**Hand-over after the customer visit: turbomolecular vacuum pump**

The customer builds analysers and small coating chambers. They need a water-cooled turbomolecular pump to hang under each chamber, inlet up, for clean gases only. They expect to take 1,000 a year. It is a premium product: clean vacuum and reliability come before price.

**Performance**
- Nitrogen pumping speed of at least 125 L/s.
- Hydrogen compression of at least 800.
- Base pressure below 1 × 10⁻⁸ mbar, with their backing pump holding 0.2 mbar.
- Full speed within 130 s of starting.
- No lubricant vapour in the chamber.

**Fits to**
- Chamber: ISO-K 100 flange (ISO 1609), held by claws.
- Backing line: KF25 flange (ISO 2861), leaving sideways.
- Their existing controller: three phases, 42 V between lines, up to 450 Hz, about 100 W. It also reads a 10 kΩ thermistor and has no other outputs. Its cable ends in a 12-way bayonet plug with socket contacts, MIL-DTL-26482 shell 14, insert 14-12.
- Water: male M12 × 1 compression fittings for 8 mm tube. Supply is 0.2 to 1 L/min at 10 to 25 °C and up to 7 bar.

**Room and mass**
- At most 240 mm from the inlet face to the lowest point.
- Everything inside a 200 mm circle round the inlet's axis, the customer's own plugs and hoses apart.
- At most 7 kg, so that one person can hold it up while fitting the claws.

**Surroundings and care**
- Room temperature 15 to 50 °C. The inlet flange is baked at up to 120 °C.
- Any lubricant must be renewable on site without taking the pump apart.
- The blades must be open to washing without disturbing the bearings.

---

## What the numbers ask for

The 102 mm inlet bore has 82 cm². Nitrogen strikes it at about 11.8 L/s per cm², or 960 L/s. Pumping 125 L/s means keeping 13% of what arrives, so the blades must move at a fair part of the gas's thermal speed of about 470 m/s.

Hydrogen is faster and slips back more easily, so it sets the number of rows.

At 27,000 rpm, 100 W is 35 N mm of torque. I allow 15 N mm for gas and bearing drag, which leaves 20 N mm to accelerate the rotor. In 130 s that can spin up 9.2 × 10⁻⁴ kg m².

## Choosing the layout

| Choice | Taken | Rejected, and why |
|---|---|---|
| Motor | two poles: 450 Hz gives 27,000 rpm and a 163 m/s tip speed | four poles: 13,500 rpm and 81 m/s |
| Bearings | two ball bearings, both at the exhaust end | one at each end puts grease and a spider in the inlet; active magnetic bearings need outputs that the controller lacks |
| Rotor | one piece, with stators in halves | stacked discs allow whole stators, but add twenty fits to balance |
| Rows | 20 rotor rows, 19 stators | 12 stages: see below |
| Water | copper tube bonded into the housing | drilled channels put water on aluminium and add plugs and seals |

I aim for 140 L/s and a hydrogen compression of 1,000. Over 19 stages that is 1.44 a stage; 12 such stages would give only about 80. The 19 stages take 75.2 mm of height.

## Blades that catch, blades that compress

| Rows | Rotor / stator | Height | Angle | Blades in a row |
|---|---|---|---|---|
| Upper | 2 / 2 | 2.2 mm | 35° | 60 |
| Middle | 3 / 3 | 1.5 mm | 22° | 72 |
| Lower | 15 / 14 | 1.1 mm | 17° | 84 |

Long, steep blades catch gas at the top; short, flat ones compress it below. Rows pass at 0.7 mm. The tips run on 115 mm with 0.6 mm round them, and the stator rims reach inside the tip circle to cover that gap.

The longest blades see ρω²(r₂² − r₁²)/2 = 31 MPa at the root. A free ring at the drum's 42.2 mm radius sees ρv² = 2,810 × 119² = 40 MPa; the blades' pull raises that to an estimated 50 MPa. Balancing holes in the drum can triple it locally, to 150 MPa. 7075-T6 yields near 500 MPa cold, but near 185 MPa after long heating at 150 °C, so the bake test must include the rotor's temperature.

The drum is hollow round its boss. Left solid there, it would gain 2.1 × 10⁻⁴ kg m² and miss the run-up time. As drawn, the spindle has an estimated 8.2 × 10⁻⁴ kg m². With full drag from rest, it needs 8.2 × 10⁻⁴ × 2,827 / 0.020 = 116 s.

## Keeping a hot rotor centred

Aluminium grows more than steel. On a plain 24 mm seat, 80 K of warming would open 13 µm of radial play. So the rotor is clamped between two steel cones at 30°, one on the hub and one on a washer under the nut. They centre it hot or cold, and it lifts off by hand.

## Bearings that are pushed one way

Both bearings are size 7000, angular contact, with ceramic balls, rated for 60,000 rpm. A spring under the lower outer ring gives 4.7 N/mm × 14.5 mm = 68 N. It lifts the spindle until the upper outer ring meets a shoulder in the body. The spindle weighs about 10 N, so the preload stays on.

The only downward stop is 0.25 mm under the thrust ring. Even there, the rotor clears the deck below it by 0.35 mm.

The outer rings float on greased rubber rings, one below and two above, so that the spindle can run above its critical speeds. I estimate these near 80 and 300 Hz, against 450 Hz in running.

## No shaft seal, no grease upstream

Motor and bearings sit inside the vacuum on the exhaust side, so every seal is static. A 4 mm hole vents the motor room to the exhaust, so gas is not drawn through the upper bearing. A lid with a 0.3 mm gap round the hub keeps grease in.

Each bearing has a plugged drilling that ends just above it, for a syringe needle.

## Stators in a pile

Each spacer drops over a spigot on the piece below and grips a pair of stator halves by the rim. Six casing screws pull a shoulder on to the pile. A 0.4 mm gap under the casing's flange makes sure that they load the pile. Warmed by 60 K, the aluminium pile outgrows the steel casing by 0.03 mm, which tightens the screws; the bake test must show that they hold. The top ring is faced to suit the measured pile, and the hub's foot is ground to centre the rotor rows.

## Heat into the water

The tube lies in the joint between lower housing and body, near the motor. At 0.2 L/min, 100 W warms the water by 7 K.

## Materials and processes at 1,000 a year

| Pieces | Material | Process, and what it asks |
|---|---|---|
| Lower housing, body | aluminium 6061-T6 | turned and milled from wrought stock, free of casting pores; seats true to spigots |
| Casing | stainless 304 | turned from hollow bar, drilled and tapped; shoulder square to the bore |
| Rotor | aluminium 7075-T6 | turned, blades milled on five axes; passages at the root 1.04, 0.84 and 0.63 mm wide for 1, 0.8 and 0.6 mm cutters |
| Stator halves | aluminium 6061-T6 | milled as whole rings, then halved |
| Spacers, top ring | aluminium 6061-T6 | turned from tube; parallel faces |
| Shaft, hub | stainless 420 | turned, hardened, ground; the shaft has reliefs at its shoulders |
| Rotor washer | stainless 420 | turned, cone and bore in one chucking |
| Exhaust stub, grease plugs, thrust ring | stainless 304 | turned from bar |
| Preload spring | stainless 304 | coiled |
| Magnet, sleeve | SmCo, titanium grade 5 | sintered and ground; turned. The sleeve shrinks on and keeps the magnet in compression |
| Motor core, winding | M270-35A steel, copper | stamped and bonded; wound and impregnated |
| Cooling loop | copper | bent in one plane on one radius |
| Union nuts, olives | brass C360, C260 | turned from bar |

Bought: bearings, M8 × 1 all-metal lock nuts, hermetic connector, thermistor, O-rings, screws and lock washer.

## Order of assembly

1. Bond magnet and sleeve to the shaft, press on the bearings and fit the lower nut.
2. Fit thermistor, earth screw, exhaust stub and damping rings to the body. Enter the spindle from below, then press on the hub.
3. Add rotor, washer and nut, holding the shaft by the hexagon socket in its top.
4. Fit spring, thrust ring, damping ring, motor core, seal and cooling loop to the lower housing. Lower the body on to it, drawing the leads out through the connector's bore before the joint closes, and screw up.
5. Solder and fit the connector; fit the plugs.
6. Trim the balance by drilling the rotor's nose and drum. Lay stator halves and spacers from below, then lower the casing.

## Check against the brief

| Target | Verdict |
|---|---|
| Nitrogen 125 L/s | to be tested; estimate 140 |
| Hydrogen compression 800 | to be tested; estimate 1,000 |
| Base pressure, no lubricant vapour | to be tested |
| Run-up in 130 s | to be tested; 116 s calculated with all 100 W at the shaft. 130 s needs 93 W there, so the motor's losses must be worked out |
| Height 240 mm | met: 210 mm |
| 200 mm circle | met: 177 mm, over the union nuts |
| 7 kg | to be tested by weighing; estimate 6.8 kg |
| Flanges, plug, water thread | met in size: 130 mm ISO-K and 40 mm KF flanges, insert 14-12, M12 × 1 nuts; room for the claws behind the inlet flange to be tested |
| Controller supply | to be tested with the wound motor; a 10 kΩ thermistor is fitted, on contacts A and H, but the customer has yet to confirm the contact order |
| Water at 7 bar | tube met: 0.7 × 3 / 1 = 2.1 MPa, where annealed copper yields above 30 MPa; unions to be tested |
| 50 °C room, 120 °C bake | to be tested; the rotor loses heat almost only by radiation |
| Greasing on site | access met, with the pump vented: 3 mm needle ways end 4.5 mm above the upper bearing and 1.7 mm above the lower; dose and interval to be worked out |
| Washing the blades | access met: casing and stators come off, the spindle stays; keeping the liquid out of the bearings to be tested |
| Premium price | not costed |

Weak spots, all still open:
- The critical speeds depend on the rubber's stiffness at speed. At (450/300)² = 2.25 times the stiffness I assumed, the upper one would reach running speed. The first run-up must settle this; if the rings prove too stiff, their rubber or squeeze must change.
- The casing wall is 4 mm round most of the pile, but thins to 2.75 mm radially (2.3 mm square to its slope) beside the top ring, and must be thickened there if the burst test tears it. The rotor stores ½ × 8.2 × 10⁻⁴ × 2,827² = 3.3 kJ, and the 4 mm wall has 105 cm³, so a burst asks 31 J of each. Aluminium 6061-T6 would tear at about 275 MPa × 10% = 28 J/cm³; the casing is therefore stainless 304, which takes about 210 MPa × 40% = 84 J/cm³. These sums assume that the wall stretches evenly, but fragments strike it in places, so containment of a burst is unproven. Before release the casing must hold in a rotor that bursts at full speed, in a test with the pump hung by its claws; until then the pump runs only behind a burst shield.
- The rotor has 1,596 blades, and the upper ones are 33.5 mm long with 1 mm passages at the root. Milling them is slow and hard on cutters; cutting time and cutter life for 1,000 rotors a year must be worked out before release.
- New bearings need the rotor off, a puller for the hub and the lower housing removed. I have yet to ask the customer who would do this.

design.py (build123d, millimetres) builds the pieces and their assembly, and ends with product, the parts list, where each made piece names the folder of its shop programs. Its other words: bodies: what moves as one, the first standing still; joins: how the copies of a body hold; joints: a tree, each at 0 in the pose drawn; after: joints that move first; holds_by: the pair that keeps a setting, or hand, or load; stops: copies that meet at the end of a range; order: each copy with the way it comes from, and how far; show: about six seconds of the product at work; along: threaded on before the wire is fixed; in_place: wound, tied or threaded where it sits; yearly: how many are made in a year; spec: the ratings, loads, sizes and flows of such a product; harnesses: wires and cables with their ends, holds and runs, cut to length. Part 1 of 2:

FILE: design.py
"""Turbomolecular vacuum pump, 140 L/s at 27,000 rpm: ISO-K 100 inlet, KF25 exhaust, water cooled.

Profiles are lists of (radius, z). Angles run round the axis from the exhaust (+x).
"""
from itertools import accumulate
from math import cos, radians, sin, tan

from build123d import *


# Fits and seals
EDGE = 0.5                                  # chamfers
SLIP, EASY, TIGHT = 0.025, 0.05, 0.025      # on the radius, taken off or added to the inner piece
CORD, GLAND_W, GLAND_DEPTH = 2, 2.7, 1.5    # O-rings on spigots, squeezed 25 %
THIN_CORD, THIN_W, THIN_DEPTH = 1.5, 2, 1.15  # O-rings at plugs, connector and exhaust, squeezed 23 %
SEAL_LEAD, SEAL_LEAD_L = 0.75, 1.8          # the cone that leads a spigot's O-ring into its bore
PITCH = {3: 0.5, 4: 0.7, 5: 0.8, 6: 1, 8: 1.25}
FINE_PITCH, THREAD_UNDERCUT = 1, 0.8
CLEAR = {4: 4.5}
THREAD_DEPTH = {3: 8.5, 4: 11.5, 6: 10, 8: 16}

# Lower housing
FOOT_R, TAPER, CONE_H = 36, 30, 62
SEAM_R, SEAM_H = 68.5, 2.5
FLUTE_Z, FLUTE_W, FLUTE_DEPTH = (18, 32, 46), 2, 0.7
CONE_SCREW_R, POCKET_D, POCKET_Z = 64.5, 9, 55
CONE_SCREW_ANGLES = [side + 45 * i for side in (28, 208) for i in (-1, 0, 1)]
CONE_SPIGOT_R, CONE_SPIGOT_H = 40, 8
MOTOR_FLOOR, MOTOR_ROOM_R = 31, 26
SPRING_Z, SPRING_WELL_R = 2, 10.5

# Body; heights from its underside
BODY_R, BODY_H, PORT_Z = 74, 43, 25.5
SPIGOT_H, SPIGOT_SEAL_Z, BOSS_R = 5.5, 3.2, 28
ROOM_R, ROOM_H, PASSAGE_R = 32, 35, 14      # wire room and the spindle's way in
GUARD_R = 16                                # a tube round the shaft keeps the wires off it
CHANNEL_R, CHANNEL_Z, DECK_GAP = 42, 40, 0.6  # gas channel, and the gap under the rotor
WELL_R, WELL_Z, WELL_W, WELL_ANGLE = 49.5, 20, 12, 20  # from the channel to the exhaust
FLAT_Y, WIRE_BORE, FLAT_SEAL = 71.5, 17, 20  # the connector's flat
FIXING_ANGLES, FIXING_M, FIXING_SINK = (-52.5, -127.5), 6, 7.5   # for accessories
VENT_D = 4                                  # empties the motor room, so that no gas is drawn through the upper bearing
SENSOR_AT, SENSOR_D, SENSOR_L, SENSOR_HOLE, SENSOR_DEPTH = (0, -20), 3, 16, 3.1, 14  # beside the upper bearing
EARTH_R, EARTH_ANGLE, EARTH_M, LUG_T = 23.5, -150, 4, 0.8  # earth screw in the wire room, its hole open above
LOCK_WASHER_R, LOCK_WASHER_H = (2.15, 3.5), 0.5

# Grease ports
GREASE_ANGLE, UPPER_RISE, LOWER_RISE, RECESS_D = -30, 30, 4, 20
UPPER_PORT_Z, UPPER_RECESS, LOWER_PORT_Z, LOWER_RECESS = 16, 8, 24, 7
NEEDLE_D, UPPER_NEEDLE, LOWER_NEEDLE = 3, 66, 32  # each way ends just above its bearing
GREASE_ROOM_H, LID_H, LID_GAP = 7.5, 2, 0.3  # over the upper bearing; the narrow gap round the hub keeps the grease in
PLUG_AF, PLUG_HEAD, PLUG_COLLAR_R, PLUG_COLLAR_H = 13, 6.5, 8.5, 1.5
PLUG_M, PLUG_L, PLUG_RELIEF, PLUG_SEAL = 8, 14, 2, 9

# Casing; the inlet is ISO-K 100 (ISO 1609)
HEIGHT, CASING_R, BOLT_FLANGE_H = 210, 65.5, 10
INLET_R, INLET_BORE_R, INLET_H = 65, 51, 12
RIM_GROOVE_W, RIM_GROOVE_DROP = 3, 4.5
CLAW_R, CLAW_W, CLAW_DEPTH = 60, 5, 2       # round-cornered groove for the claws
NECK_R, NECK_DROP, SHOULDER_DROP = 56.5, 15, 29
BOLT_R, BOLT_ANGLES, JACK_ANGLES, JACK_M = 70, range(15, 360, 60), (-15, 165), 4
CLAMP_GAP = 0.4                             # under the flange, so that the screws load the stator pile

# Exhaust stub; KF25 (ISO 2861)
KF_R, KF_RIM, KF_TAPER, KF_RECESS_R, KF_RECESS = 20, 3, 15, 13.1, 2.5
STUB_R, STUB_BORE_R, EXHAUST_X = 14, 11, 85
STUB_L, STUB_THREAD = 28, (8, 15.5)         # M28 x 1, screwed home on its nose
STUB_NOSE_R, STUB_NOSE_L, STUB_SEAL_Z, THROAT_R = 12.65, 4.5, 2.5, 10
SOCKET_THREAD, SOCKET_MOUTH_R, LEAD_IN = (7.5, 15), 14.3, 30

# Turbine: long steep blades catch the gas, short flat ones compress it: 140 L/s of nitrogen, 1000 times for hydrogen
# Flat, untwisted blades
# Row height, blade angle, blade root radius, blades in a row
ROWS = {"Lower": (1.1, 17, 47, 84), "Middle": (1.5, 22, 38, 72), "Upper": (2.2, 35, 24, 60)}
STAGES = ["Lower"] * 14 + ["Middle"] * 3 + ["Upper"] * 2  # a stator and the rotor row above it; one more row runs beneath
TIP_R, BLADE_T, BLADE_LAND, ROW_GAP = 57.5, 0.4, 0.2, 0.7  # tip speed 163 m/s
STATOR_R, SHROUD_R, RIM_R, PILE_R = 56.5, 58.1, 60, 61.5  # the stators' rims cover the gap at the rotor's tips
INNER_RIM, DRUM_GAP, KERF = 4, 0.8, 0.3
NEST_H, SKIRT_GAP, SKIRT_LEAD, PILE_PLAY = 1.2, 0.15, 0.3, 0.1  # each spacer's skirt sits over a spigot of the piece below
BLEEDS, BLEED_W, BLEED_H = 24, 8, 0.5       # slots that return the gas from behind each spacer to its own stage
TOP_LIP, TOP_BEVEL = 1.2, (1, 1.6)          # the top ring is faced to suit the measured pile
ROTOR_L, NOSE_R, BELL_R, ROTOR_BORE_R = 82.5, 10, 37, 4.75
ROTOR_BOSS_R, HOLLOW_H, HOLLOW_FILLET = 18, 44, 2  # the drum is hollow round its boss, to run up within two minutes
ROTOR_VENT_D = 2.5                          # empties the rotor's bore into a middle stage

# Spindle
BEARING_BORE_R, BEARING_R, BEARING_W = 5, 13, 8  # size 7000
INNER_RING_R, OUTER_RING_R, BALL_D, ABUTMENT_R = 7.4, 10.6, 4.76, 11
SEAT_R, DAMPER_DEPTH = 13.1, 1.35           # the outer rings float on O-rings, squeezed 10 % and wiped with PFPE grease
DAMPER_Z = ([4], [2, 6])                    # one ring below and two above put the critical speeds near 80 and 300 Hz
SHAFT_Z, SPAN, FLOAT = 24.5, 78, 0.25       # the bearings' shoulders; the only stop downward is under the thrust ring
SHAFT_R, WAIST_R, STEM_R, SHAFT_M = 7, 9, 4.2, 8
RELIEF, GRIND_UNDERCUT, SEAT_LEAD, SEAT_LEAD_ANGLE = 1.5, 0.2, 0.1, 10
JOURNAL_R = BEARING_BORE_R + 0.002          # k5
TAIL, TOP_THREAD, TOP_PROUD, CENTRE_DEPTH = 17.5, 11.5, 11.5, 4.5
KEY_AF, KEY_DEPTH, KEY_PILOT_DEPTH = 4, 5, 6.5  # a hexagon key holds the shaft while its nuts are turned
# The nut clamps the rotor between two steel cones: they centre it cold or hot, and it lifts off by hand
CENTRING_ANGLE = 30
HUB_R, HUB_BORE_R, HUB_GRIP, HUB_WAIST_R = 12, 4.5, 0.006, 6
HUB_NECK, HUB_RIM, HUB_CONE, HUB_PROUD = 13, 2, 6, 1  # the foot is ground to centre the rotor rows between the stators
WASHER_R, WASHER_RIM, WASHER_CONE, WASHER_PROUD, WASHER_PLAY = 8, 1.5, 5, 0.5, 0.005
LOCK_NUT_AF, LOCK_NUT_H = 13, 8
SPRING_R, SPRING_WIRE, SPRING_COILS, SPRING_FREE, SPRING_L = 10.25, 1.8, 3, 27, 12.5  # 68 N
THRUST_H, THRUST_BORE_R, RING_RELIEF = 2, 8.2, 0.6

# Two-pole brushless motor
CORE_Z, CORE_R, CORE_BORE_R, CORE_H = 40, 30, 13.5, 20
SLOTS, SLOT_R, TOOTH_W, SLOT_MOUTH, END_TURNS = 12, (15, 23.5), 4, 2, 8
MAGNET_R, SLEEVE_R = 12, 13

# Cooling loop: copper tube 8 x 1 with compression nuts M12 x 1
TUBE_D, TUBE_WALL, TUBE_END = 8, 1, 88
WATER_ANGLE, WATER_SPREAD, NOTCH_W, NOTCH_R = -52.5, 11.5, 10, 67
LOOP_R, LOOP_SIDES, BEND_R, BOND = 56, 6, 16, 0.15  # the tube is bonded into its bed with heat-conducting epoxy
NUT_AT, NUT_TRAVEL, NUT_AF, NUT_L, NUT_NECK, NUT_M = 76, 3, 14, 12, 2, 12
NUT_BACK, NUT_THREAD, NUT_BORE_R = 2, 7, 4.15
OLIVE_R, OLIVE_LIP_R, OLIVE_L, OLIVE_CONE, OLIVE_BORE = 5, 4.4, 6, 2, 8.1  # before crimping

# Connector: MIL-DTL-26482 shell 14, insert 14-12
PLATE_W, PLATE_T, PLATE_HOLES, PLATE_HOLE_D, PLATE_CORNER = 28.6, 3, 23, 3.2, 2.5
BARREL_R, BARREL_BORE_R, BARREL_L, INSERT_L = 11.1, 9.2, 15, 5
KEYWAYS, KEYWAY_DEPTH = {90: 3.2, 195: 1.6, 230: 1.6, 310: 1.6, 345: 1.6}, 1
LUG_R, LUG_H, LUG_Z, LUG_ANGLES = 1, 1.2, 12, (30, 150, 270)
POWER_PINS = {"J": (0, 2.4), "K": (4.2, 0), "L": (0, -2.4), "M": (-4.2, 0)}
SIGNAL_PINS = {"A": (1.7, 6.2), "B": (4.7, 4.5), "C": (4.7, -4.5), "D": (1.7, -6.2),
               "E": (-1.7, -6.2), "F": (-4.7, -4.5), "G": (-4.7, 4.5), "H": (-1.7, 6.2)}
POWER_PIN_D, SIGNAL_PIN_D, PIN_L, PIN_TAIL = 1.6, 1, 15, 4

# Worked out
PILE_Z = CONE_H + BODY_H + SPIGOT_H + NEST_H
STAGE_Z = list(accumulate((2 * (ROWS[kind][0] + ROW_GAP) for kind in STAGES), initial=PILE_Z))
CASING_Z = CONE_H + BODY_H + CLAMP_GAP
CASING_H = HEIGHT - CASING_Z
BEARING_Z = (SHAFT_Z - BEARING_W, SHAFT_Z + SPAN)
BALL_TRACK_R = (BEARING_BORE_R + BEARING_R) / 2
HUB_Z = BEARING_Z[1] + BEARING_W
BOSS_H = HUB_Z + GREASE_ROOM_H + LID_H - CONE_H
ROTOR_Z = PILE_Z - ROW_GAP - ROWS["Lower"][0]
DECK_Z = ROTOR_Z - DECK_GAP - CONE_H
BELL_H = HUB_Z + HUB_NECK + HUB_RIM + HUB_PROUD - ROTOR_Z
CENTRING = tan(radians(CENTRING_ANGLE))
WASHER_TOP = ROTOR_Z + ROTOR_L + WASHER_PROUD + WASHER_RIM
EARTH_Z = CONE_H + ROOM_H - LUG_T - LOCK_WASHER_H
SENSOR_Z = CONE_H + ROOM_H + SENSOR_DEPTH - SENSOR_L
BED_W = TUBE_D + 2 * BOND
TUBE_Z = CONE_H - BED_W / 2
LOOP_STEP = (360 - 2 * WATER_SPREAD) / LOOP_SIDES
WATER_ANGLES = (WATER_ANGLE + WATER_SPREAD, WATER_ANGLE - WATER_SPREAD)
ON_BASE = (Align.CENTER, Align.CENTER, Align.MIN)
HANGING = (Align.CENTER, Align.CENTER, Align.MAX)


def flank(z):
    """The cone's radius at a height."""
    return FOOT_R + z * tan(radians(TAPER))


def polar(r, angle, z=0):
    return r * cos(radians(angle)), r * sin(radians(angle)), z


def radial(r, angle, z, rise=0):
    """A place whose z points away from the axis and whose y points up; a hole there climbs by rise."""
    return Pos(polar(r, angle, z)) * Rot(Z=angle + 90) * Rot(X=90 + rise)


UPPER_PORT = radial(BODY_R, GREASE_ANGLE, UPPER_PORT_Z, UPPER_RISE) * Pos(Z=-UPPER_RECESS)
LOWER_PORT = radial(flank(LOWER_PORT_Z) - LOWER_RECESS, GREASE_ANGLE, LOWER_PORT_Z, LOWER_RISE)
SOCKET = radial(EXHAUST_X - STUB_L, 0, PORT_Z)
FLAT = radial(FLAT_Y, -90, PORT_Z)
PLATE_SCREWS = [(i * PLATE_HOLES / 2, j * PLATE_HOLES / 2) for i in (-1, 1) for j in (-1, 1)]


# ---- Features that several pieces share

def turned(profile):
    with BuildPart() as solid:
        with BuildSketch(Plane.XZ):
            with BuildLine():
                Polyline(profile, close=True)
            make_face()
        revolve(axis=Axis.Z)
    return solid.part


def ring(r0, r1, z0, z1):
    return turned([(r0, z0), (r1, z0), (r1, z1), (r0, z1)])


def gland(r, z):
    """Radii and heights of an O-ring's groove in a spigot."""
    return r - GLAND_DEPTH, r, z - GLAND_W / 2, z + GLAND_W / 2


def damper_grooves(bearing, origin=0):
    heights = [BEARING_Z[bearing] - origin + z for z in DAMPER_Z[bearing]]
    return [(SEAT_R, BEARING_R + DAMPER_DEPTH, z - THIN_W / 2, z + THIN_W / 2) for z in heights]


def round_groove(root_r, z, width):
    with BuildPart() as groove:
        with BuildSketch(Plane.XZ), Locations((root_r + 2 * width, z)):
            SlotOverall(4 * width, width)
        revolve(axis=Axis.Z)
    return groove.part


def pilot_depth(m):
    return THREAD_DEPTH[m] + 3 * PITCH[m]


def tapped_hole(m):
    CounterBoreHole((m - PITCH[m]) / 2, m / 2, THREAD_DEPTH[m], pilot_depth(m))


def grease_port(needle):
    """Recess for a socket spanner, O-ring seat, thread, and the syringe's way to the bearing."""
    Cylinder(RECESS_D / 2, RECESS_D, align=ON_BASE, mode=Mode.SUBTRACT)
    Cylinder(PLUG_SEAL / 2 + THIN_CORD, THIN_DEPTH, align=HANGING, mode=Mode.SUBTRACT)
    tapped_hole(PLUG_M)
    Cylinder(NEEDLE_D / 2, needle, align=HANGING, mode=Mode.SUBTRACT)


def blade_row(kind, z, outer_r, lean):
    """Flat radial blades; with lean 1 their upper edges lead as the rotor turns about +z."""
    height, angle, root_r, count = ROWS[kind]
    run, half = lean * height / 2 / tan(radians(angle)), BLADE_T / 2 / sin(radians(angle))
    with BuildPart() as blade:
        with BuildSketch(Plane.YZ.offset(root_r - 2)):
            Polygon((-run - half, z), (-run + half, z), (run + half, z + height), (run - half, z + height), align=None)
            with Locations((0, z + height / 2)):  # blunts both edges
                Rectangle(2 * (abs(run) + half - BLADE_LAND / tan(radians(angle))), 2 * height, mode=Mode.INTERSECT)
        extrude(amount=outer_r)
        add(ring(root_r - 1, outer_r, z, z + height), mode=Mode.INTERSECT)
    return [place * blade.part for place in PolarLocations(0, count)]


def loop_path():
    """Centre line of the cooling tube: in along one leg, round the back, out along the other."""
    with BuildLine() as path:
        corners = [polar(LOOP_R, WATER_ANGLES[0] + i * LOOP_STEP) for i in range(LOOP_SIDES + 1)]
        FilletPolyline(polar(TUBE_END, WATER_ANGLES[0]), *corners, polar(TUBE_END, WATER_ANGLES[1]), radius=BEND_R)
    return path.wire()


# ---- Housings

CONE_FLANK = [(FOOT_R - EDGE, 0), (flank(EDGE), EDGE), (flank(CONE_H - SEAM_H - EDGE), CONE_H - SEAM_H - EDGE)]
CONE_TOP = [(CONE_SPIGOT_R - EDGE, CONE_H + CONE_SPIGOT_H), (CONE_SPIGOT_R - EASY, CONE_H + CONE_SPIGOT_H - EDGE),
            (CONE_SPIGOT_R - EASY, CONE_H), (SEAM_R, CONE_H), (SEAM_R, CONE_H - SEAM_H), (CONE_FLANK[-1][0], CONE_H - SEAM_H)]
SEAT_FLOOR = SPRING_Z + SPRING_L - FLOAT
CONE_INSIDE = [(CORE_R + EDGE, CONE_H + CONE_SPIGOT_H), (CORE_R, CONE_H + CONE_SPIGOT_H - EDGE), (CORE_R, CORE_Z),
               (MOTOR_ROOM_R, CORE_Z), (MOTOR_ROOM_R, MOTOR_FLOOR), (SEAT_R + EDGE, MOTOR_FLOOR),
               (SEAT_R, MOTOR_FLOOR - 2 * EDGE), (SEAT_R, SEAT_FLOOR), (SPRING_WELL_R, SEAT_FLOOR)]
CONE_GLAND = gland(CONE_SPIGOT_R, CONE_H + CONE_SPIGOT_H / 2)
FLUTES = [(flank(z) - FLUTE_DEPTH, z, FLUTE_W) for z in FLUTE_Z]


def make_lower_housing():
    path = Pos(Z=TUBE_Z) * loop_path()
    with BuildPart() as cone:
        add(turned([(0, 0), *CONE_FLANK, *CONE_TOP[::-1], *CONE_INSIDE, (SPRING_WELL_R, SPRING_Z), (0, SPRING_Z)]))
        for groove in CONE_GLAND, *damper_grooves(0):
            add(ring(*groove), mode=Mode.SUBTRACT)
        for flute in FLUTES:
            add(round_groove(*flute), mode=Mode.SUBTRACT)
        # Round-bottomed bed of the cooling tube, with a notch where each end leaves
        with BuildSketch(Plane(radial(TUBE_END, WATER_ANGLES[0], CONE_H))):
            RectangleRounded(BED_W, 2 * BED_W, TUBE_D / 2)
        sweep(path=path, mode=Mode.SUBTRACT)
        with BuildSketch(Plane.XY.offset(CONE_H)):
            for angle in WATER_ANGLES:
                with Locations(polar(NOTCH_R + NOTCH_W / 2, angle)):
                    SlotCenterToCenter(NOTCH_W, NOTCH_W, rotation=angle)
        extrude(amount=-BED_W - EDGE, mode=Mode.SUBTRACT)
        # Screw pockets and grease port
        with Locations([polar(CONE_SCREW_R, angle, POCKET_Z) for angle in CONE_SCREW_ANGLES]):
            Cylinder(POCKET_D / 2, POCKET_Z, align=HANGING, mode=Mode.SUBTRACT)
            Hole(CLEAR[4] / 2)
        with Locations(LOWER_PORT):
            grease_port(LOWER_NEEDLE)
    return cone.part


BODY_SKIRT = [(flank(CONE_H), 0), (BODY_R, (BODY_R - flank(CONE_H)) / tan(radians(TAPER)))]
BODY_TOP = [(BOSS_R - EDGE, BOSS_H), (BOSS_R, BOSS_H - EDGE), (BOSS_R, PILE_Z - CONE_H), (RIM_R - EASY, PILE_Z - CONE_H),
            (RIM_R - EASY, BODY_H + SPIGOT_H), (PILE_R - EDGE / 2, BODY_H + SPIGOT_H), (PILE_R - EASY, BODY_H + SPIGOT_H - EDGE / 2),
            (PILE_R - EASY, BODY_H), (BODY_R - EDGE / 2, BODY_H), (BODY_R, BODY_H - EDGE / 2)]
ABUTMENT_Z, RECESS_H, LID_R = HUB_Z - CONE_H, CONE_SPIGOT_H + EDGE, INNER_RING_R + LID_GAP
BODY_INSIDE = [(CONE_SPIGOT_R + SEAL_LEAD, 0), (CONE_SPIGOT_R, SEAL_LEAD_L), (CONE_SPIGOT_R, RECESS_H), (PASSAGE_R, RECESS_H),
               (PASSAGE_R, ABUTMENT_Z - BEARING_W - 3), (SEAT_R, ABUTMENT_Z - BEARING_W), (SEAT_R, ABUTMENT_Z), (ABUTMENT_R, ABUTMENT_Z),
               (ABUTMENT_R, BOSS_H - LID_H), (LID_R, BOSS_H - LID_H), (LID_R, BOSS_H)]
BODY_GLAND = gland(PILE_R, BODY_H + SPIGOT_SEAL_Z)
SOCKET_CORE_R = STUB_R - FINE_PITCH / 2
SOCKET_CORE_Z = STUB_NOSE_L + (SOCKET_CORE_R - STUB_NOSE_R) / tan(radians(LEAD_IN))
SOCKET_INSIDE = [(STUB_NOSE_R, 0), (STUB_NOSE_R, STUB_NOSE_L), (SOCKET_CORE_R, SOCKET_CORE_Z), (SOCKET_CORE_R, SOCKET_THREAD[0]),
                 *[(STUB_R, z) for z in SOCKET_THREAD], (SOCKET_MOUTH_R, SOCKET_THREAD[1]), (SOCKET_MOUTH_R, STUB_L)]
EXHAUST_DEPTH = SOCKET.position.X - CHANNEL_R
VENT_DEPTH, WIRE_DEPTH = SOCKET.position.X - ROOM_R + 1, FLAT_Y - ROOM_R + 2


def make_body():
    with BuildPart() as body:
        add(turned([*BODY_SKIRT, *BODY_TOP[::-1], *BODY_INSIDE[::-1]]))
        add(ring(GUARD_R, ROOM_R, 0, ROOM_H), mode=Mode.SUBTRACT)
        for groove in BODY_GLAND, *damper_grooves(1, CONE_H):
            add(ring(*groove), mode=Mode.SUBTRACT)
        # The gas's way out: room for the last rotor row, channel, well, exhaust bore
        add(ring(BOSS_R, SHROUD_R, DECK_Z, BOSS_H), mode=Mode.SUBTRACT)
        add(ring(CHANNEL_R, SHROUD_R, CHANNEL_Z, BOSS_H), mode=Mode.SUBTRACT)
        with BuildSketch(Plane.XY.offset(WELL_Z)):
            with BuildLine(mode=Mode.PRIVATE):
                middle = CenterArc((0, 0), WELL_R, -WELL_ANGLE / 2, WELL_ANGLE)
            SlotArc(middle, WELL_W)
        extrude(amount=BODY_H - WELL_Z, mode=Mode.SUBTRACT)
        add(SOCKET * turned([(0, 0), *SOCKET_INSIDE, (0, STUB_L)]), mode=Mode.SUBTRACT)
        with Locations(SOCKET):
            Hole(THROAT_R, EXHAUST_DEPTH)
            Hole(VENT_D / 2, VENT_DEPTH)
        # Connector seat
        with Locations(FLAT):
            Box(2 * PLATE_W, 2 * BODY_H, PLATE_T, align=ON_BASE, mode=Mode.SUBTRACT)
            Hole(WIRE_BORE / 2, WIRE_DEPTH)
            with Locations(PLATE_SCREWS):
                tapped_hole(3)
        add(FLAT * ring(FLAT_SEAL / 2, FLAT_SEAL / 2 + THIN_W, -THIN_DEPTH, 0), mode=Mode.SUBTRACT)
        with Locations(UPPER_PORT):
            grease_port(UPPER_NEEDLE)
        # Holes for accessories, casing, cone, earth screw and thermistor
        with Locations([radial(BODY_R, angle, PORT_Z) for angle in FIXING_ANGLES]):
            CounterSinkHole(FIXING_M / 2, FIXING_SINK / 2, THREAD_DEPTH[FIXING_M], 90)
            tapped_hole(FIXING_M)
        with Locations([polar(BOLT_R, angle, BODY_H) for angle in BOLT_ANGLES]):
            tapped_hole(4)
        with Locations([Location(polar(CONE_SCREW_R, angle), (180, 0, 0)) for angle in CONE_SCREW_ANGLES]):
            tapped_hole(4)
        with Locations(polar(EARTH_R, EARTH_ANGLE, ROOM_H)):
            Cylinder((EARTH_M - PITCH[EARTH_M]) / 2, BOSS_H - ROOM_H, align=ON_BASE, mode=Mode.SUBTRACT)
            Cylinder(EARTH_M / 2, THREAD_DEPTH[EARTH_M], align=ON_BASE, mode=Mode.SUBTRACT)
        with Locations((*SENSOR_AT, ROOM_H)):
            Cylinder(SENSOR_HOLE / 2, SENSOR_DEPTH, align=ON_BASE, mode=Mode.SUBTRACT)
    return body.part


TOP_RING_H = ROWS["Upper"][0] + TOP_LIP
SHOULDER_Z = STAGE_Z[-2] + TOP_RING_H - CASING_Z
CASING_OUTSIDE = [(INLET_R - EDGE, CASING_H), (INLET_R, CASING_H - EDGE), (INLET_R, CASING_H - INLET_H + EDGE),
                  (INLET_R - EDGE, CASING_H - INLET_H), (NECK_R, CASING_H - INLET_H),
                  (NECK_R, CASING_H - NECK_DROP), (CASING_R, CASING_H - SHOULDER_DROP),
                  (CASING_R, BOLT_FLANGE_H), (BODY_R - EDGE, BOLT_FLANGE_H), (BODY_R, BOLT_FLANGE_H - EDGE)]
CASING_FOOT = [(BODY_R - EDGE / 2, 0), (BODY_R, EDGE / 2)]
CASING_INSIDE = [(PILE_R + SEAL_LEAD, 0), (PILE_R, SEAL_LEAD_L), (PILE_R, SHOULDER_Z - TOP_BEVEL[1]),
                 (PILE_R - TOP_BEVEL[0], SHOULDER_Z), (SHROUD_R, SHOULDER_Z), (SHROUD_R, STAGE_Z[-1] - CASING_Z),
                 (INLET_BORE_R, CASING_H - NECK_DROP), (INLET_BORE_R, CASING_H - EDGE / 2), (INLET_BORE_R + EDGE / 2, CASING_H)]
RIM_GROOVE = (INLET_R - RIM_GROOVE_W / 2, CASING_H - RIM_GROOVE_DROP, RIM_GROOVE_W)


def make_casing():
    with BuildPart() as casing:
        add(turned([*CASING_OUTSIDE, *CASING_FOOT[::-1], *CASING_INSIDE]))
        add(round_groove(*RIM_GROOVE), mode=Mode.SUBTRACT)
        with BuildSketch(Plane.XZ), Locations((CLAW_R, CASING_H - INLET_H)):
            SlotOverall(CLAW_W, 2 * CLAW_DEPTH)
        revolve(axis=Axis.Z, mode=Mode.SUBTRACT)
        with Locations([polar(BOLT_R, angle, BOLT_FLANGE_H) for angle in BOLT_ANGLES]):
            Hole(CLEAR[4] / 2, BOLT_FLANGE_H)
        with Locations([polar(BOLT_R, angle, BOLT_FLANGE_H) for angle in JACK_ANGLES]):
            Hole(JACK_M / 2, BOLT_FLANGE_H)
    return casing.part


KF_BACK = STUB_L - KF_RIM - (KF_R - STUB_R) * tan(radians(KF_TAPER))
STUB_OUTSIDE = [(STUB_NOSE_R - EDGE / 2, 0), (STUB_NOSE_R - EASY, EDGE), (STUB_NOSE_R - EASY, STUB_THREAD[0] - FINE_PITCH),
                (STUB_R, STUB_THREAD[0]), (STUB_R, KF_BACK), (KF_R, STUB_L - KF_RIM)]
STUB_RIM = [(KF_R - EDGE / 2, STUB_L), (KF_R, STUB_L - EDGE / 2)]
STUB_INSIDE = [(KF_RECESS_R, STUB_L), (KF_RECESS_R, STUB_L - KF_RECESS), (STUB_BORE_R, STUB_L - KF_RECESS),
               (STUB_BORE_R, STUB_THREAD[1]), (THROAT_R, STUB_THREAD[0])]
STUB_GLAND = (STUB_NOSE_R - THIN_DEPTH, STUB_NOSE_R, STUB_SEAL_Z - THIN_W / 2, STUB_SEAL_Z + THIN_W / 2)


def make_exhaust_stub():
    with BuildPart() as stub:
        add(turned([*STUB_OUTSIDE, *STUB_RIM[::-1], *STUB_INSIDE, (THROAT_R, 0)]))
        add(ring(*STUB_GLAND), mode=Mode.SUBTRACT)
    return stub.part


PLUG_SHANK = [(PLUG_M / 2 - 1, -PLUG_L), (PLUG_M / 2, 1 - PLUG_L), (PLUG_M / 2, 0), (PLUG_COLLAR_R, 0)]
PLUG_CROWN = [(PLUG_AF / 2 - EDGE, PLUG_HEAD), (PLUG_COLLAR_R, PLUG_HEAD - PLUG_COLLAR_H)]
PLUG_NECK = (PLUG_M / 2 - THREAD_UNDERCUT, PLUG_COLLAR_R, -PLUG_RELIEF, 0)


def make_grease_plug():
    with BuildPart() as plug:
        add(turned([(0, -PLUG_L), *PLUG_SHANK, *PLUG_CROWN[::-1], (0, PLUG_HEAD)]))
        add(ring(*PLUG_NECK), mode=Mode.SUBTRACT)
        with BuildSketch(Plane.XY.offset(PLUG_COLLAR_H)):
            Circle(PLUG_AF)
            RegularPolygon(PLUG_AF / 2, 6, major_radius=False, mode=Mode.SUBTRACT)
        extrude(amount=PLUG_HEAD, mode=Mode.SUBTRACT)
    return plug.part


# ---- Turbine

def rotor_grooves():
    """Radii and heights of the room that the rotor leaves for each stator."""
    return [(ROWS[kind][2] - INNER_RIM - DRUM_GAP, TIP_R, z - ROTOR_Z - ROW_GAP, z - ROTOR_Z + ROWS[kind][0] + ROW_GAP)
            for kind, z in zip(STAGES, STAGE_Z)]


ROTOR_ROWS = [("Lower", 0), *[(kind, z - ROTOR_Z + ROWS[kind][0] + ROW_GAP) for kind, z in zip(STAGES, STAGE_Z)]]
ROTOR_TOP = STAGE_Z[-1] - ROW_GAP - ROTOR_Z
ROTOR_NOSE = [(NOSE_R, ROTOR_L), (2 * NOSE_R, ROTOR_TOP)]
ROTOR_VENT_Z = STAGE_Z[STAGES.index("Middle")] + ROWS["Middle"][0] / 2 - ROTOR_Z
HUB_SEAT = [(HUB_R - HUB_PROUD * CENTRING, BELL_H), (WASHER_R, BELL_H - HUB_PROUD + (HUB_R - WASHER_R) / CENTRING)]
WASHER_SEAT = [(WASHER_R - WASHER_PROUD * CENTRING, ROTOR_L), (ROTOR_BORE_R, ROTOR_L + WASHER_PROUD - (WASHER_R - ROTOR_BORE_R) / CENTRING)]


def make_rotor():
    with BuildPart() as rotor:
        add(turned([(0, ROTOR_L), *ROTOR_NOSE, (0, ROTOR_TOP)]))
        for drum_r, _, z0, z1 in rotor_grooves():
            add(ring(0, drum_r, z0, z1))
        for kind, z in ROTOR_ROWS:
            height, _, root_r, _ = ROWS[kind]
            add(ring(0, root_r, z, z + height))
        add(turned([(0, 0), (BELL_R, 0), (BELL_R, BELL_H), *HUB_SEAT, (ROTOR_BORE_R, HUB_SEAT[1][1]), *WASHER_SEAT[::-1], (0, ROTOR_L)]),
            mode=Mode.SUBTRACT)
        with BuildSketch(Plane.XZ), Locations((ROTOR_BOSS_R, 0)):
            RectangleRounded(BELL_R - ROTOR_BOSS_R, HOLLOW_H, HOLLOW_FILLET, align=Align.MIN)
        revolve(axis=Axis.Z, mode=Mode.SUBTRACT)
        with Locations(radial(0, 0, ROTOR_VENT_Z)):
            Hole(ROTOR_VENT_D / 2)
        add([blade for kind, z in ROTOR_ROWS for blade in blade_row(kind, z, TIP_R, 1)])
    return rotor.part


def stator_rim(kind):
    """Its chamfer clears the corner of the spacer's step."""
    height, r = ROWS[kind][0], RIM_R - EASY
    return [(r - EDGE / 2, height), (r, height - EDGE / 2), (r, 0)]


def make_stator_half(kind):
    height, _, root_r, _ = ROWS[kind]
    with BuildPart() as stator:
        add(turned([(STATOR_R, height), *stator_rim(kind), (STATOR_R, 0)]))
        add(ring(root_r - INNER_RIM, root_r, 0, height))
        add(blade_row(kind, 0, STATOR_R + 1, -1))
        split(bisect_by=Plane.ZX.offset(KERF / 2))
    return stator.part


SKIRT_Z = SKIRT_GAP - NEST_H
SPACER_R = PILE_R - PILE_PLAY
TOP_RING_BEVEL = [(SPACER_R - PILE_PLAY - TOP_BEVEL[0], TOP_RING_H), (SPACER_R, TOP_RING_H - TOP_BEVEL[1])]


def skirt(kind):
    """It drops over a stator's halves and the spigot under them, and its step grips their rim."""
    height = ROWS[kind][0]
    return [(RIM_R + SKIRT_LEAD, SKIRT_Z), (RIM_R, SKIRT_Z + SKIRT_LEAD), (RIM_R, height), (SHROUD_R, height)]


def spacer_rebate(kind):
    """Radii and heights of the cut that leaves a spacer's spigot."""
    top = 2 * (ROWS[kind][0] + ROW_GAP)
    return RIM_R - EASY, SPACER_R, top - NEST_H, top


def make_spacer(kind):
    top = spacer_rebate(kind)[-1]
    with BuildPart() as spacer:
        add(turned([*skirt(kind), (SHROUD_R, top), (SPACER_R, top), (SPACER_R, SKIRT_Z)]))
        add(ring(*spacer_rebate(kind)), mode=Mode.SUBTRACT)
        with Locations((0, 0, ROWS[kind][0] + BLEED_H)), PolarLocations(RIM_R, BLEEDS):
            Box(BLEED_W, BLEED_W, top, align=HANGING, mode=Mode.SUBTRACT)
    return spacer.part


def make_top_ring():
    return turned([*skirt("Upper"), (SHROUD_R, TOP_RING_H), *TOP_RING_BEVEL, (SPACER_R, SKIRT_Z)])


# ---- Spindle and motor

MAGNET_TOP = CORE_Z + CORE_H - SHAFT_Z
HUB_L, HUB_FROM = HUB_NECK + HUB_RIM + HUB_CONE, HUB_Z - SHAFT_Z - EDGE
SHAFT_TOP = ROTOR_Z + ROTOR_L + TOP_PROUD - SHAFT_Z
SHAFT_SEATS = [(JOURNAL_R, 1 - BEARING_W, 0), (SHAFT_R - SLIP, 0, MAGNET_TOP),     # ground: radius, from, to
               (JOURNAL_R, SPAN, HUB_FROM), (HUB_BORE_R + HUB_GRIP, HUB_FROM, HUB_FROM + HUB_L),
               (SHAFT_M / 2 - WASHER_PLAY, SHAFT_TOP - TOP_THREAD - 2 * WASHER_CONE, SHAFT_TOP - TOP_THREAD)]
SHAFT_RELIEFS = [(SHAFT_M / 2 - THREAD_UNDERCUT, SHAFT_M / 2, 1 - BEARING_W - RELIEF, 1 - BEARING_W),
                 (JOURNAL_R - GRIND_UNDERCUT, SHAFT_R, -RELIEF, 0),
                 (SHAFT_R - GRIND_UNDERCUT, WAIST_R, MAGNET_TOP - RELIEF, MAGNET_TOP),
                 (JOURNAL_R - GRIND_UNDERCUT, SHAFT_R, SPAN, SPAN + RELIEF)]


def lead_in(r, z, way, stock):
    """The taper at the end of a press seat."""
    return [(r - SEAT_LEAD, z), (r + stock, z + way * (SEAT_LEAD + stock) / tan(radians(SEAT_LEAD_ANGLE)))]


def shaft_ends(stock=0):
    """The outline from each tip to the waist, with grinding stock on the seats."""
    lower_journal, magnet, upper_journal, hub, land = ([(r + stock, z0), (r + stock, z1)] for r, z0, z1 in SHAFT_SEATS)
    r, lead, hub_top = SHAFT_M / 2, THREAD_UNDERCUT, HUB_FROM + HUB_L
    land_foot, (land_r, land_top) = land  # guides the rotor washer
    lower = [(r - lead, -TAIL), (r, lead - TAIL), (r, 1 - BEARING_W), *lead_in(JOURNAL_R, 1 - BEARING_W, 1, stock), lower_journal[1],
             *magnet, (WAIST_R, MAGNET_TOP)]
    upper = [(r - lead, SHAFT_TOP), (r, SHAFT_TOP - lead), (r, land_top), (land_r, land_top - EDGE), land_foot,
             (STEM_R, land_foot[1] - EDGE), (STEM_R, hub_top), *lead_in(HUB_BORE_R + HUB_GRIP, hub_top, -1, stock), hub[0],
             *lead_in(JOURNAL_R, HUB_FROM, -1, stock), upper_journal[0],
             (SHAFT_R, SPAN), (SHAFT_R, SPAN - BEARING_W), (WAIST_R, SPAN - BEARING_W - 2)]
    return lower, upper


def make_shaft():
    lower, upper = shaft_ends()
    centre_r = CENTRE_DEPTH * tan(radians(30))
    with BuildPart() as shaft:
        add(turned([(0, CENTRE_DEPTH - TAIL), (centre_r, -TAIL), *lower, *upper[::-1],
                    (centre_r, SHAFT_TOP), (0, SHAFT_TOP - CENTRE_DEPTH)]))
        for relief in SHAFT_RELIEFS:
            add(ring(*relief), mode=Mode.SUBTRACT)
        with Locations((0, 0, SHAFT_TOP)):
            Hole(KEY_AF / 2 + EASY, KEY_PILOT_DEPTH)
        with BuildSketch(Plane.XY.offset(SHAFT_TOP)):
            RegularPolygon(KEY_AF / 2 + SLIP, 6, major_radius=False)
        extrude(amount=-KEY_DEPTH, mode=Mode.SUBTRACT)
    return shaft.part


HUB_TAPER = [(HUB_R - HUB_CONE * CENTRING, HUB_L), (HUB_R, HUB_NECK + HUB_RIM)]
HUB_FOOT = [(INNER_RING_R, 0), (INNER_RING_R, HUB_NECK), (HUB_R, HUB_NECK)]
HUB_WAIST = [(INNER_RING_R, EDGE), (HUB_WAIST_R, GREASE_ROOM_H - 1), (INNER_RING_R, GREASE_ROOM_H)]
WASHER_TAPER = [(WASHER_R - WASHER_CONE * CENTRING, -WASHER_RIM - WASHER_CONE), (WASHER_R, -WASHER_RIM)]
SLEEVE = (MAGNET_R, SLEEVE_R, 0, CORE_H)
MAGNET = (SHAFT_R, MAGNET_R + TIGHT, 0, CORE_H)


def make_hub():
    """Clamps the upper inner ring and carries the rotor; a puller grips under its rim.
    Its waist widens downward, so that it spins the grease toward the balls."""
    return turned([(HUB_BORE_R, 0), HUB_FOOT[0], *HUB_WAIST, *HUB_FOOT[1:], *HUB_TAPER[::-1], (HUB_BORE_R, HUB_L)])


def make_rotor_washer():
    return turned([*WASHER_TAPER, (WASHER_R, 0), (SHAFT_M / 2, 0), (SHAFT_M / 2, WASHER_TAPER[0][1])])


def make_sleeve():
    return ring(*SLEEVE)


def make_magnet():
    with BuildPart() as magnet:
        add(ring(*MAGNET))
        chamfer(magnet.edges().filter_by(GeomType.CIRCLE), EDGE)
    return magnet.part


def make_thrust_ring():
    """Leads the spring's push to the lower outer ring alone."""
    with BuildPart() as thrust:
        Cylinder(BEARING_R - SLIP, THRUST_H, align=ON_BASE)
        with Locations((0, 0, THRUST_H)):
            CounterBoreHole(THRUST_BORE_R, ABUTMENT_R, RING_RELIEF)
    return thrust.part


def make_preload_spring():
    return ring(SPRING_R - SPRING_WIRE, SPRING_R, 0, SPRING_L)  # the room that the coil takes


def make_motor_core():
    with BuildPart() as core:
        with BuildSketch():
            Circle(CORE_R - EASY)
            Circle(SLOT_R[1], mode=Mode.SUBTRACT)
            Circle(SLOT_R[0])
            with PolarLocations(sum(SLOT_R) / 2, SLOTS):
                Rectangle(SLOT_R[1] - CORE_BORE_R, TOOTH_W)
            Circle(CORE_BORE_R, mode=Mode.SUBTRACT)
            with PolarLocations(SLOT_R[0], SLOTS, 180 / SLOTS):
                Rectangle(TOOTH_W, SLOT_MOUTH, mode=Mode.SUBTRACT)
        extrude(amount=CORE_H)
    return core.part


def make_winding():
    with BuildPart() as winding:  # six coils as one solid
        add(ring(*SLOT_R, -END_TURNS, CORE_H + END_TURNS))
        fillet(winding.edges().filter_by(GeomType.CIRCLE), END_TURNS / 4)
        add(make_motor_core(), mode=Mode.SUBTRACT)
    return winding.part


# ---- Water

def make_cooling_loop():
    path = loop_path()
    with BuildPart() as loop:
        with BuildSketch(Plane(radial(TUBE_END, WATER_ANGLES[0], 0))):
            Circle(TUBE_D / 2)
            Circle(TUBE_D / 2 - TUBE_WALL, mode=Mode.SUBTRACT)
        sweep(path=path)
    return loop.part


NUT_CORNER_R = NUT_AF / 2 / cos(radians(30)) + 0.1
NUT_FRONT = [(NUT_AF / 2 - 0.2, NUT_L), (NUT_CORNER_R, NUT_L - 0.8)]
NUT_REAR = [(NUT_AF / 2 - 1, 0), (NUT_AF / 2 - 0.2, 0.8), (NUT_AF / 2 - 0.2, NUT_NECK), (NUT_CORNER_R, NUT_NECK + 0.8)]
NUT_CORE_R = (NUT_M - FINE_PITCH) / 2
NUT_INSIDE = [(NUT_CORE_R, NUT_L), (NUT_CORE_R, NUT_BACK + NUT_CORE_R - NUT_BORE_R), (NUT_BORE_R, NUT_BACK)]
OLIVE_AT = NUT_AT + NUT_BACK + OLIVE_LIP_R - NUT_BORE_R  # in the nut's 45 degree seat


def make_union_nut():
    with BuildPart() as nut:
        with BuildSketch():
            RegularPolygon(NUT_AF / 2, 6, major_radius=False)
        extrude(amount=NUT_L)
        add(turned([(NUT_BORE_R, 0), *NUT_REAR, *NUT_FRONT[::-1], *NUT_INSIDE]), mode=Mode.INTERSECT)
        with Locations((0, 0, NUT_L)):
            Hole(NUT_M / 2, NUT_THREAD)
    return nut.part


OLIVE = [(OLIVE_LIP_R, OLIVE_L), (OLIVE_R, OLIVE_L - OLIVE_CONE), (OLIVE_R, OLIVE_CONE), (OLIVE_LIP_R, 0)]


def make_olive():
    return turned([*OLIVE, (OLIVE_BORE / 2, 0), (OLIVE_BORE / 2, OLIVE_L)])


# ---- Bought parts

def make_inner_ring():
    with BuildPart() as inner:
        add(ring(BEARING_BORE_R, INNER_RING_R, 0, BEARING_W))
        with Locations((0, 0, BEARING_W / 2)):
            Torus(BALL_TRACK_R, BALL_D / 2 + SLIP, mode=Mode.SUBTRACT)
    return inner.part


def make_outer_ring():
    with BuildPart() as outer:  # with the room that balls and cage sweep
        add(ring(OUTER_RING_R, BEARING_R, 0, BEARING_W))
        with Locations((0, 0, BEARING_W / 2)):
            Torus(BALL_TRACK_R, BALL_D / 2)
    return outer.part


def make_connector_shell():
    with BuildPart() as shell:
        with BuildSketch():
            RectangleRounded(PLATE_W, PLATE_W, PLATE_CORNER)
            with Locations(PLATE_SCREWS):
                Circle(PLATE_HOLE_D / 2, mode=Mode.SUBTRACT)
        extrude(amount=PLATE_T)
        Cylinder(BARREL_R, BARREL_L, align=ON_BASE)
        chamfer(shell.edges().sort_by(Axis.Z)[-1], EDGE)
        with Locations([radial(BARREL_R, angle, LUG_Z) for angle in LUG_ANGLES]):
            Cylinder(LUG_R, 2 * LUG_H)
        Hole(BARREL_BORE_R)
        with BuildSketch(Plane.XY.offset(INSERT_L)):
            for angle, width in KEYWAYS.items():
                with PolarLocations(BARREL_BORE_R, 1, angle):
                    Rectangle(2 * KEYWAY_DEPTH, width)
        extrude(amount=BARREL_L, mode=Mode.SUBTRACT)
    return shell.part


def make_connector_insert():
    with BuildPart() as insert:
        Cylinder(BARREL_BORE_R, INSERT_L, align=ON_BASE)
        for pins, d in (POWER_PINS, POWER_PIN_D), (SIGNAL_PINS, SIGNAL_PIN_D):
            with Locations(*pins.values()):
                Hole(d / 2)
    return insert.part


def make_pin(d):
    with BuildPart() as pin:
        Cylinder(d / 2, PIN_L, align=ON_BASE)
        fillet(pin.edges().sort_by(Axis.Z)[-1], 0.4 * d)
    return pin.part


def make_thermistor():
    return ring(0, SENSOR_D / 2, 0, SENSOR_L)


def make_cap_screw(m, length):
    head_d, key = {3: (5.5, 2.5), 4: (7, 3)}[m]
    with BuildPart() as screw:
        Cylinder(head_d / 2, m, align=ON_BASE)
        Cylinder(m / 2, length, align=HANGING)
        rims = screw.edges().filter_by(GeomType.CIRCLE).sort_by(Axis.Z)
        chamfer([rims[0], rims[-1]], m / 10)
        with BuildSketch(Plane.XY.offset(m)):
            RegularPolygon(key / 2, 6, major_radius=False)
        extrude(amount=-0.55 * m, mode=Mode.SUBTRACT)
    return screw.part


def make_lock_nut():
    with BuildPart() as nut:  # without its pinched crown
        Cylinder(LOCK_NUT_AF / 2 + 1.1, LOCK_NUT_H, align=ON_BASE)
        chamfer(nut.edges().filter_by(GeomType.CIRCLE), 1)
        with BuildSketch():
            RegularPolygon(LOCK_NUT_AF / 2, 6, major_radius=False)
        extrude(amount=LOCK_NUT_H, mode=Mode.INTERSECT)
        Hole(SHAFT_M / 2)
    return nut.part


def make_o_ring(bore, cord):
    with BuildPart() as seal:
        Torus((bore + cord) / 2, cord / 2)
    return seal.part


SEALS = {"Casing seal": (2 * BODY_GLAND[0], CORD), "Cone seal": (2 * CONE_GLAND[0], CORD),   # bore, cord
         "Exhaust seal": (2 * STUB_GLAND[0], THIN_CORD), "Connector seal": (FLAT_SEAL, THIN_CORD),
         "Plug seal": (PLUG_SEAL, THIN_CORD), "Damping ring": (2 * BEARING_R, THIN_CORD)}
ON_BODY = Pos(Z=CONE_H)
CONNECTOR = ON_BODY * FLAT
PLUGS = [LOWER_PORT, ON_BODY * UPPER_PORT]
PINS = {name: CONNECTOR * Pos(x, y, -PIN_TAIL) for name, (x, y) in (POWER_PINS | SIGNAL_PINS).items()}


def stage_heights(kind):
    return [z for stage, z in zip(STAGES, STAGE_Z) if stage == kind]


def halves(kind):
    return [Location((0, 0, z), (0, 0, angle)) for z in stage_heights(kind) for angle in (0, 180)]

if __name__ == "__main__":
    stator = {kind: make_stator_half(kind) for kind in ROWS}
    spacer = {kind: make_spacer(kind) for kind in ROWS}
    seal = {name: make_o_ring(*size) for name, size in SEALS.items()}
    inner_ring, outer_ring = make_inner_ring(), make_outer_ring()
    casing_screw, cone_screw, small_screw = make_cap_screw(4, 20), make_cap_screw(4, 16), make_cap_screw(3, 10)
    lock_nut, plug, union_nut, olive = make_lock_nut(), make_grease_plug(), make_union_nut(), make_olive()
    power_pin, signal_pin = make_pin(POWER_PIN_D), make_pin(SIGNAL_PIN_D)
    assembly = Compound(children=[
        Location() * make_lower_housing(),  # Lower housing-1
        ON_BODY * make_body(),  # Body-1
        Pos(Z=CASING_Z) * make_casing(),  # Casing-1
        ON_BODY * SOCKET * make_exhaust_stub(),  # Exhaust stub-1
        Pos(Z=ROTOR_Z) * make_rotor(),  # Rotor-1
        *[place * stator["Lower"] for place in halves("Lower")],  # Lower stator half
        *[place * stator["Middle"] for place in halves("Middle")],  # Middle stator half
        *[place * stator["Upper"] for place in halves("Upper")],  # Upper stator half
        *[Pos(Z=z) * spacer["Lower"] for z in stage_heights("Lower")],  # Lower spacer
        *[Pos(Z=z) * spacer["Middle"] for z in stage_heights("Middle")],  # Middle spacer
        Pos(Z=stage_heights("Upper")[0]) * spacer["Upper"],  # Upper spacer-1
        Pos(Z=stage_heights("Upper")[1]) * make_top_ring(),  # Top ring-1
        Pos(Z=SHAFT_Z) * make_shaft(),  # Shaft-1
        Pos(Z=HUB_Z) * make_hub(),  # Hub-1
        Pos(Z=WASHER_TOP) * make_rotor_washer(),  # Rotor washer-1
        Pos(Z=WASHER_TOP) * lock_nut,  # Rotor nut-1
        Pos(Z=BEARING_Z[0] - LOCK_NUT_H) * lock_nut,  # Shaft nut-1
        *[Pos(Z=z) * inner_ring for z in BEARING_Z],  # Bearing inner ring
        *[Pos(Z=z) * outer_ring for z in BEARING_Z],  # Bearing outer ring
        *[Pos(Z=z + dz) * seal["Damping ring"] for z, heights in zip(BEARING_Z, DAMPER_Z) for dz in heights],  # Damping ring
        Pos(Z=SPRING_Z) * make_preload_spring(),  # Preload spring-1
        Pos(Z=SPRING_Z + SPRING_L) * make_thrust_ring(),  # Thrust ring-1
        Pos(Z=CORE_Z) * make_magnet(),  # Magnet-1
        Pos(Z=CORE_Z) * make_sleeve(),  # Sleeve-1
        Pos(Z=CORE_Z) * make_motor_core(),  # Motor core-1
        Pos(Z=CORE_Z) * make_winding(),  # Winding-1
        Pos(*SENSOR_AT, SENSOR_Z) * make_thermistor(),  # Thermistor-1
        Pos(polar(EARTH_R, EARTH_ANGLE, EARTH_Z)) * ring(*LOCK_WASHER_R, 0, LOCK_WASHER_H),  # Lock washer-1
        Location(polar(EARTH_R, EARTH_ANGLE, EARTH_Z), (180, 0, 0)) * make_cap_screw(EARTH_M, 10),  # Earth screw-1
        Pos(Z=TUBE_Z) * make_cooling_loop(),  # Cooling loop-1
        *[radial(NUT_AT, angle, TUBE_Z) * Rot(Z=30) * union_nut for angle in WATER_ANGLES],  # Union nut
        *[radial(OLIVE_AT, angle, TUBE_Z) * olive for angle in WATER_ANGLES],  # Olive
        *[place * Rot(Z=30) * plug for place in PLUGS],  # Grease plug
        *[place * Pos(Z=-THIN_DEPTH / 2) * seal["Plug seal"] for place in PLUGS],  # Plug seal
        CONNECTOR * make_connector_shell(),  # Connector shell-1
        CONNECTOR * make_connector_insert(),  # Connector insert-1
        *[PINS[name] * power_pin for name in POWER_PINS],  # Power pin
        *[PINS[name] * signal_pin for name in SIGNAL_PINS],  # Signal pin
        *[CONNECTOR * Pos(x, y, PLATE_T) * small_screw for x, y in PLATE_SCREWS],  # Connector screw
        CONNECTOR * Pos(Z=-THIN_DEPTH / 2) * seal["Connector seal"],  # Connector seal-1
        ON_BODY * SOCKET * Pos(Z=STUB_SEAL_Z) * seal["Exhaust seal"],  # Exhaust seal-1
        Pos(Z=CONE_H + CONE_SPIGOT_H / 2) * seal["Cone seal"],  # Cone seal-1
        ON_BODY * Pos(Z=BODY_H + SPIGOT_SEAL_Z) * seal["Casing seal"],  # Casing seal-1
        *[Pos(polar(BOLT_R, angle, CASING_Z + BOLT_FLANGE_H)) * casing_screw for angle in BOLT_ANGLES],  # Casing screw
        *[Location(polar(CONE_SCREW_R, angle, POCKET_Z), (180, 0, 0)) * cone_screw for angle in CONE_SCREW_ANGLES],  # Cone screw
    ])


def copies(name, count):
    return [f"{name}-{i + 1}" for i in range(count)]


def put(names, way, travel):
    return {"put": [names] if isinstance(names, str) else names, "from": list(way), "travel": travel}


def outward(place):
    return Plane(place).z_dir


def pile_steps():
    """From below: two stator halves from the sides, then the spacer down over the rotor."""
    steps = []
    for i, kind in enumerate(STAGES):
        n = STAGES[:i + 1].count(kind)
        steps += [put(f"{kind} stator half-{2 * n - 1}", BACK, 70), put(f"{kind} stator half-{2 * n}", FRONT, 70),
                  put(f"{kind} spacer-{n}", UP, 100)]
    return [*steps[:-1], put("Top ring-1", UP, 100)]


UP, DOWN, FRONT, BACK = (0, 0, 1), (0, 0, -1), (0, -1, 0), (0, 1, 0)
ALUMINIUM, STAINLESS = ("aluminium 6061-T6", "aluminium"), ("stainless steel 304", "stainless steel")
MADE = {  # material, finish
    "Lower housing": ALUMINIUM, "Body": ALUMINIUM, "Casing": STAINLESS, "Rotor": ("aluminium 7075-T6", "aluminium"),
    **{f"{kind} {piece}": ALUMINIUM for kind in ROWS for piece in ("stator half", "spacer")}, "Top ring": ALUMINIUM,
    **dict.fromkeys(["Exhaust stub", "Grease plug", "Thrust ring", "Preload spring"], STAINLESS),
    **dict.fromkeys(["Shaft", "Hub", "Rotor washer"], ("stainless steel 420", "stainless steel")),
    "Magnet": ("magnet SmCo", "steel"), "Sleeve": ("titanium grade 5", "steel"),
    "Motor core": ("electrical steel M270-35A", "steel"), "Winding": ("copper winding", "copper"),
    "Cooling loop": ("copper", "copper"), "Union nut": ("brass C360", "brass"), "Olive": ("brass C260", "brass")}
BEARING = "angular contact ball bearing 7000 C, 10 x 26 x 8, ceramic balls, PFPE grease, 60000 rpm"
RECEPTACLE = "hermetic receptacle MIL-DTL-26482 14-12, solder pins, 7.5 A"
# Slack for soldering, coiled behind the connector
SERVICE_COIL = [(CONNECTOR * Pos(polar(WIRE_BORE / 3, 90 * i, 3.5 * i - 30))).position for i in range(6)]
RECEPTACLE_COPIES = ["Connector shell-1", "Connector insert-1", *copies("Power pin", 4), *copies("Signal pin", 8)]

product = {
    "name": "Turbomolecular vacuum pump",
    "yearly": 1000,
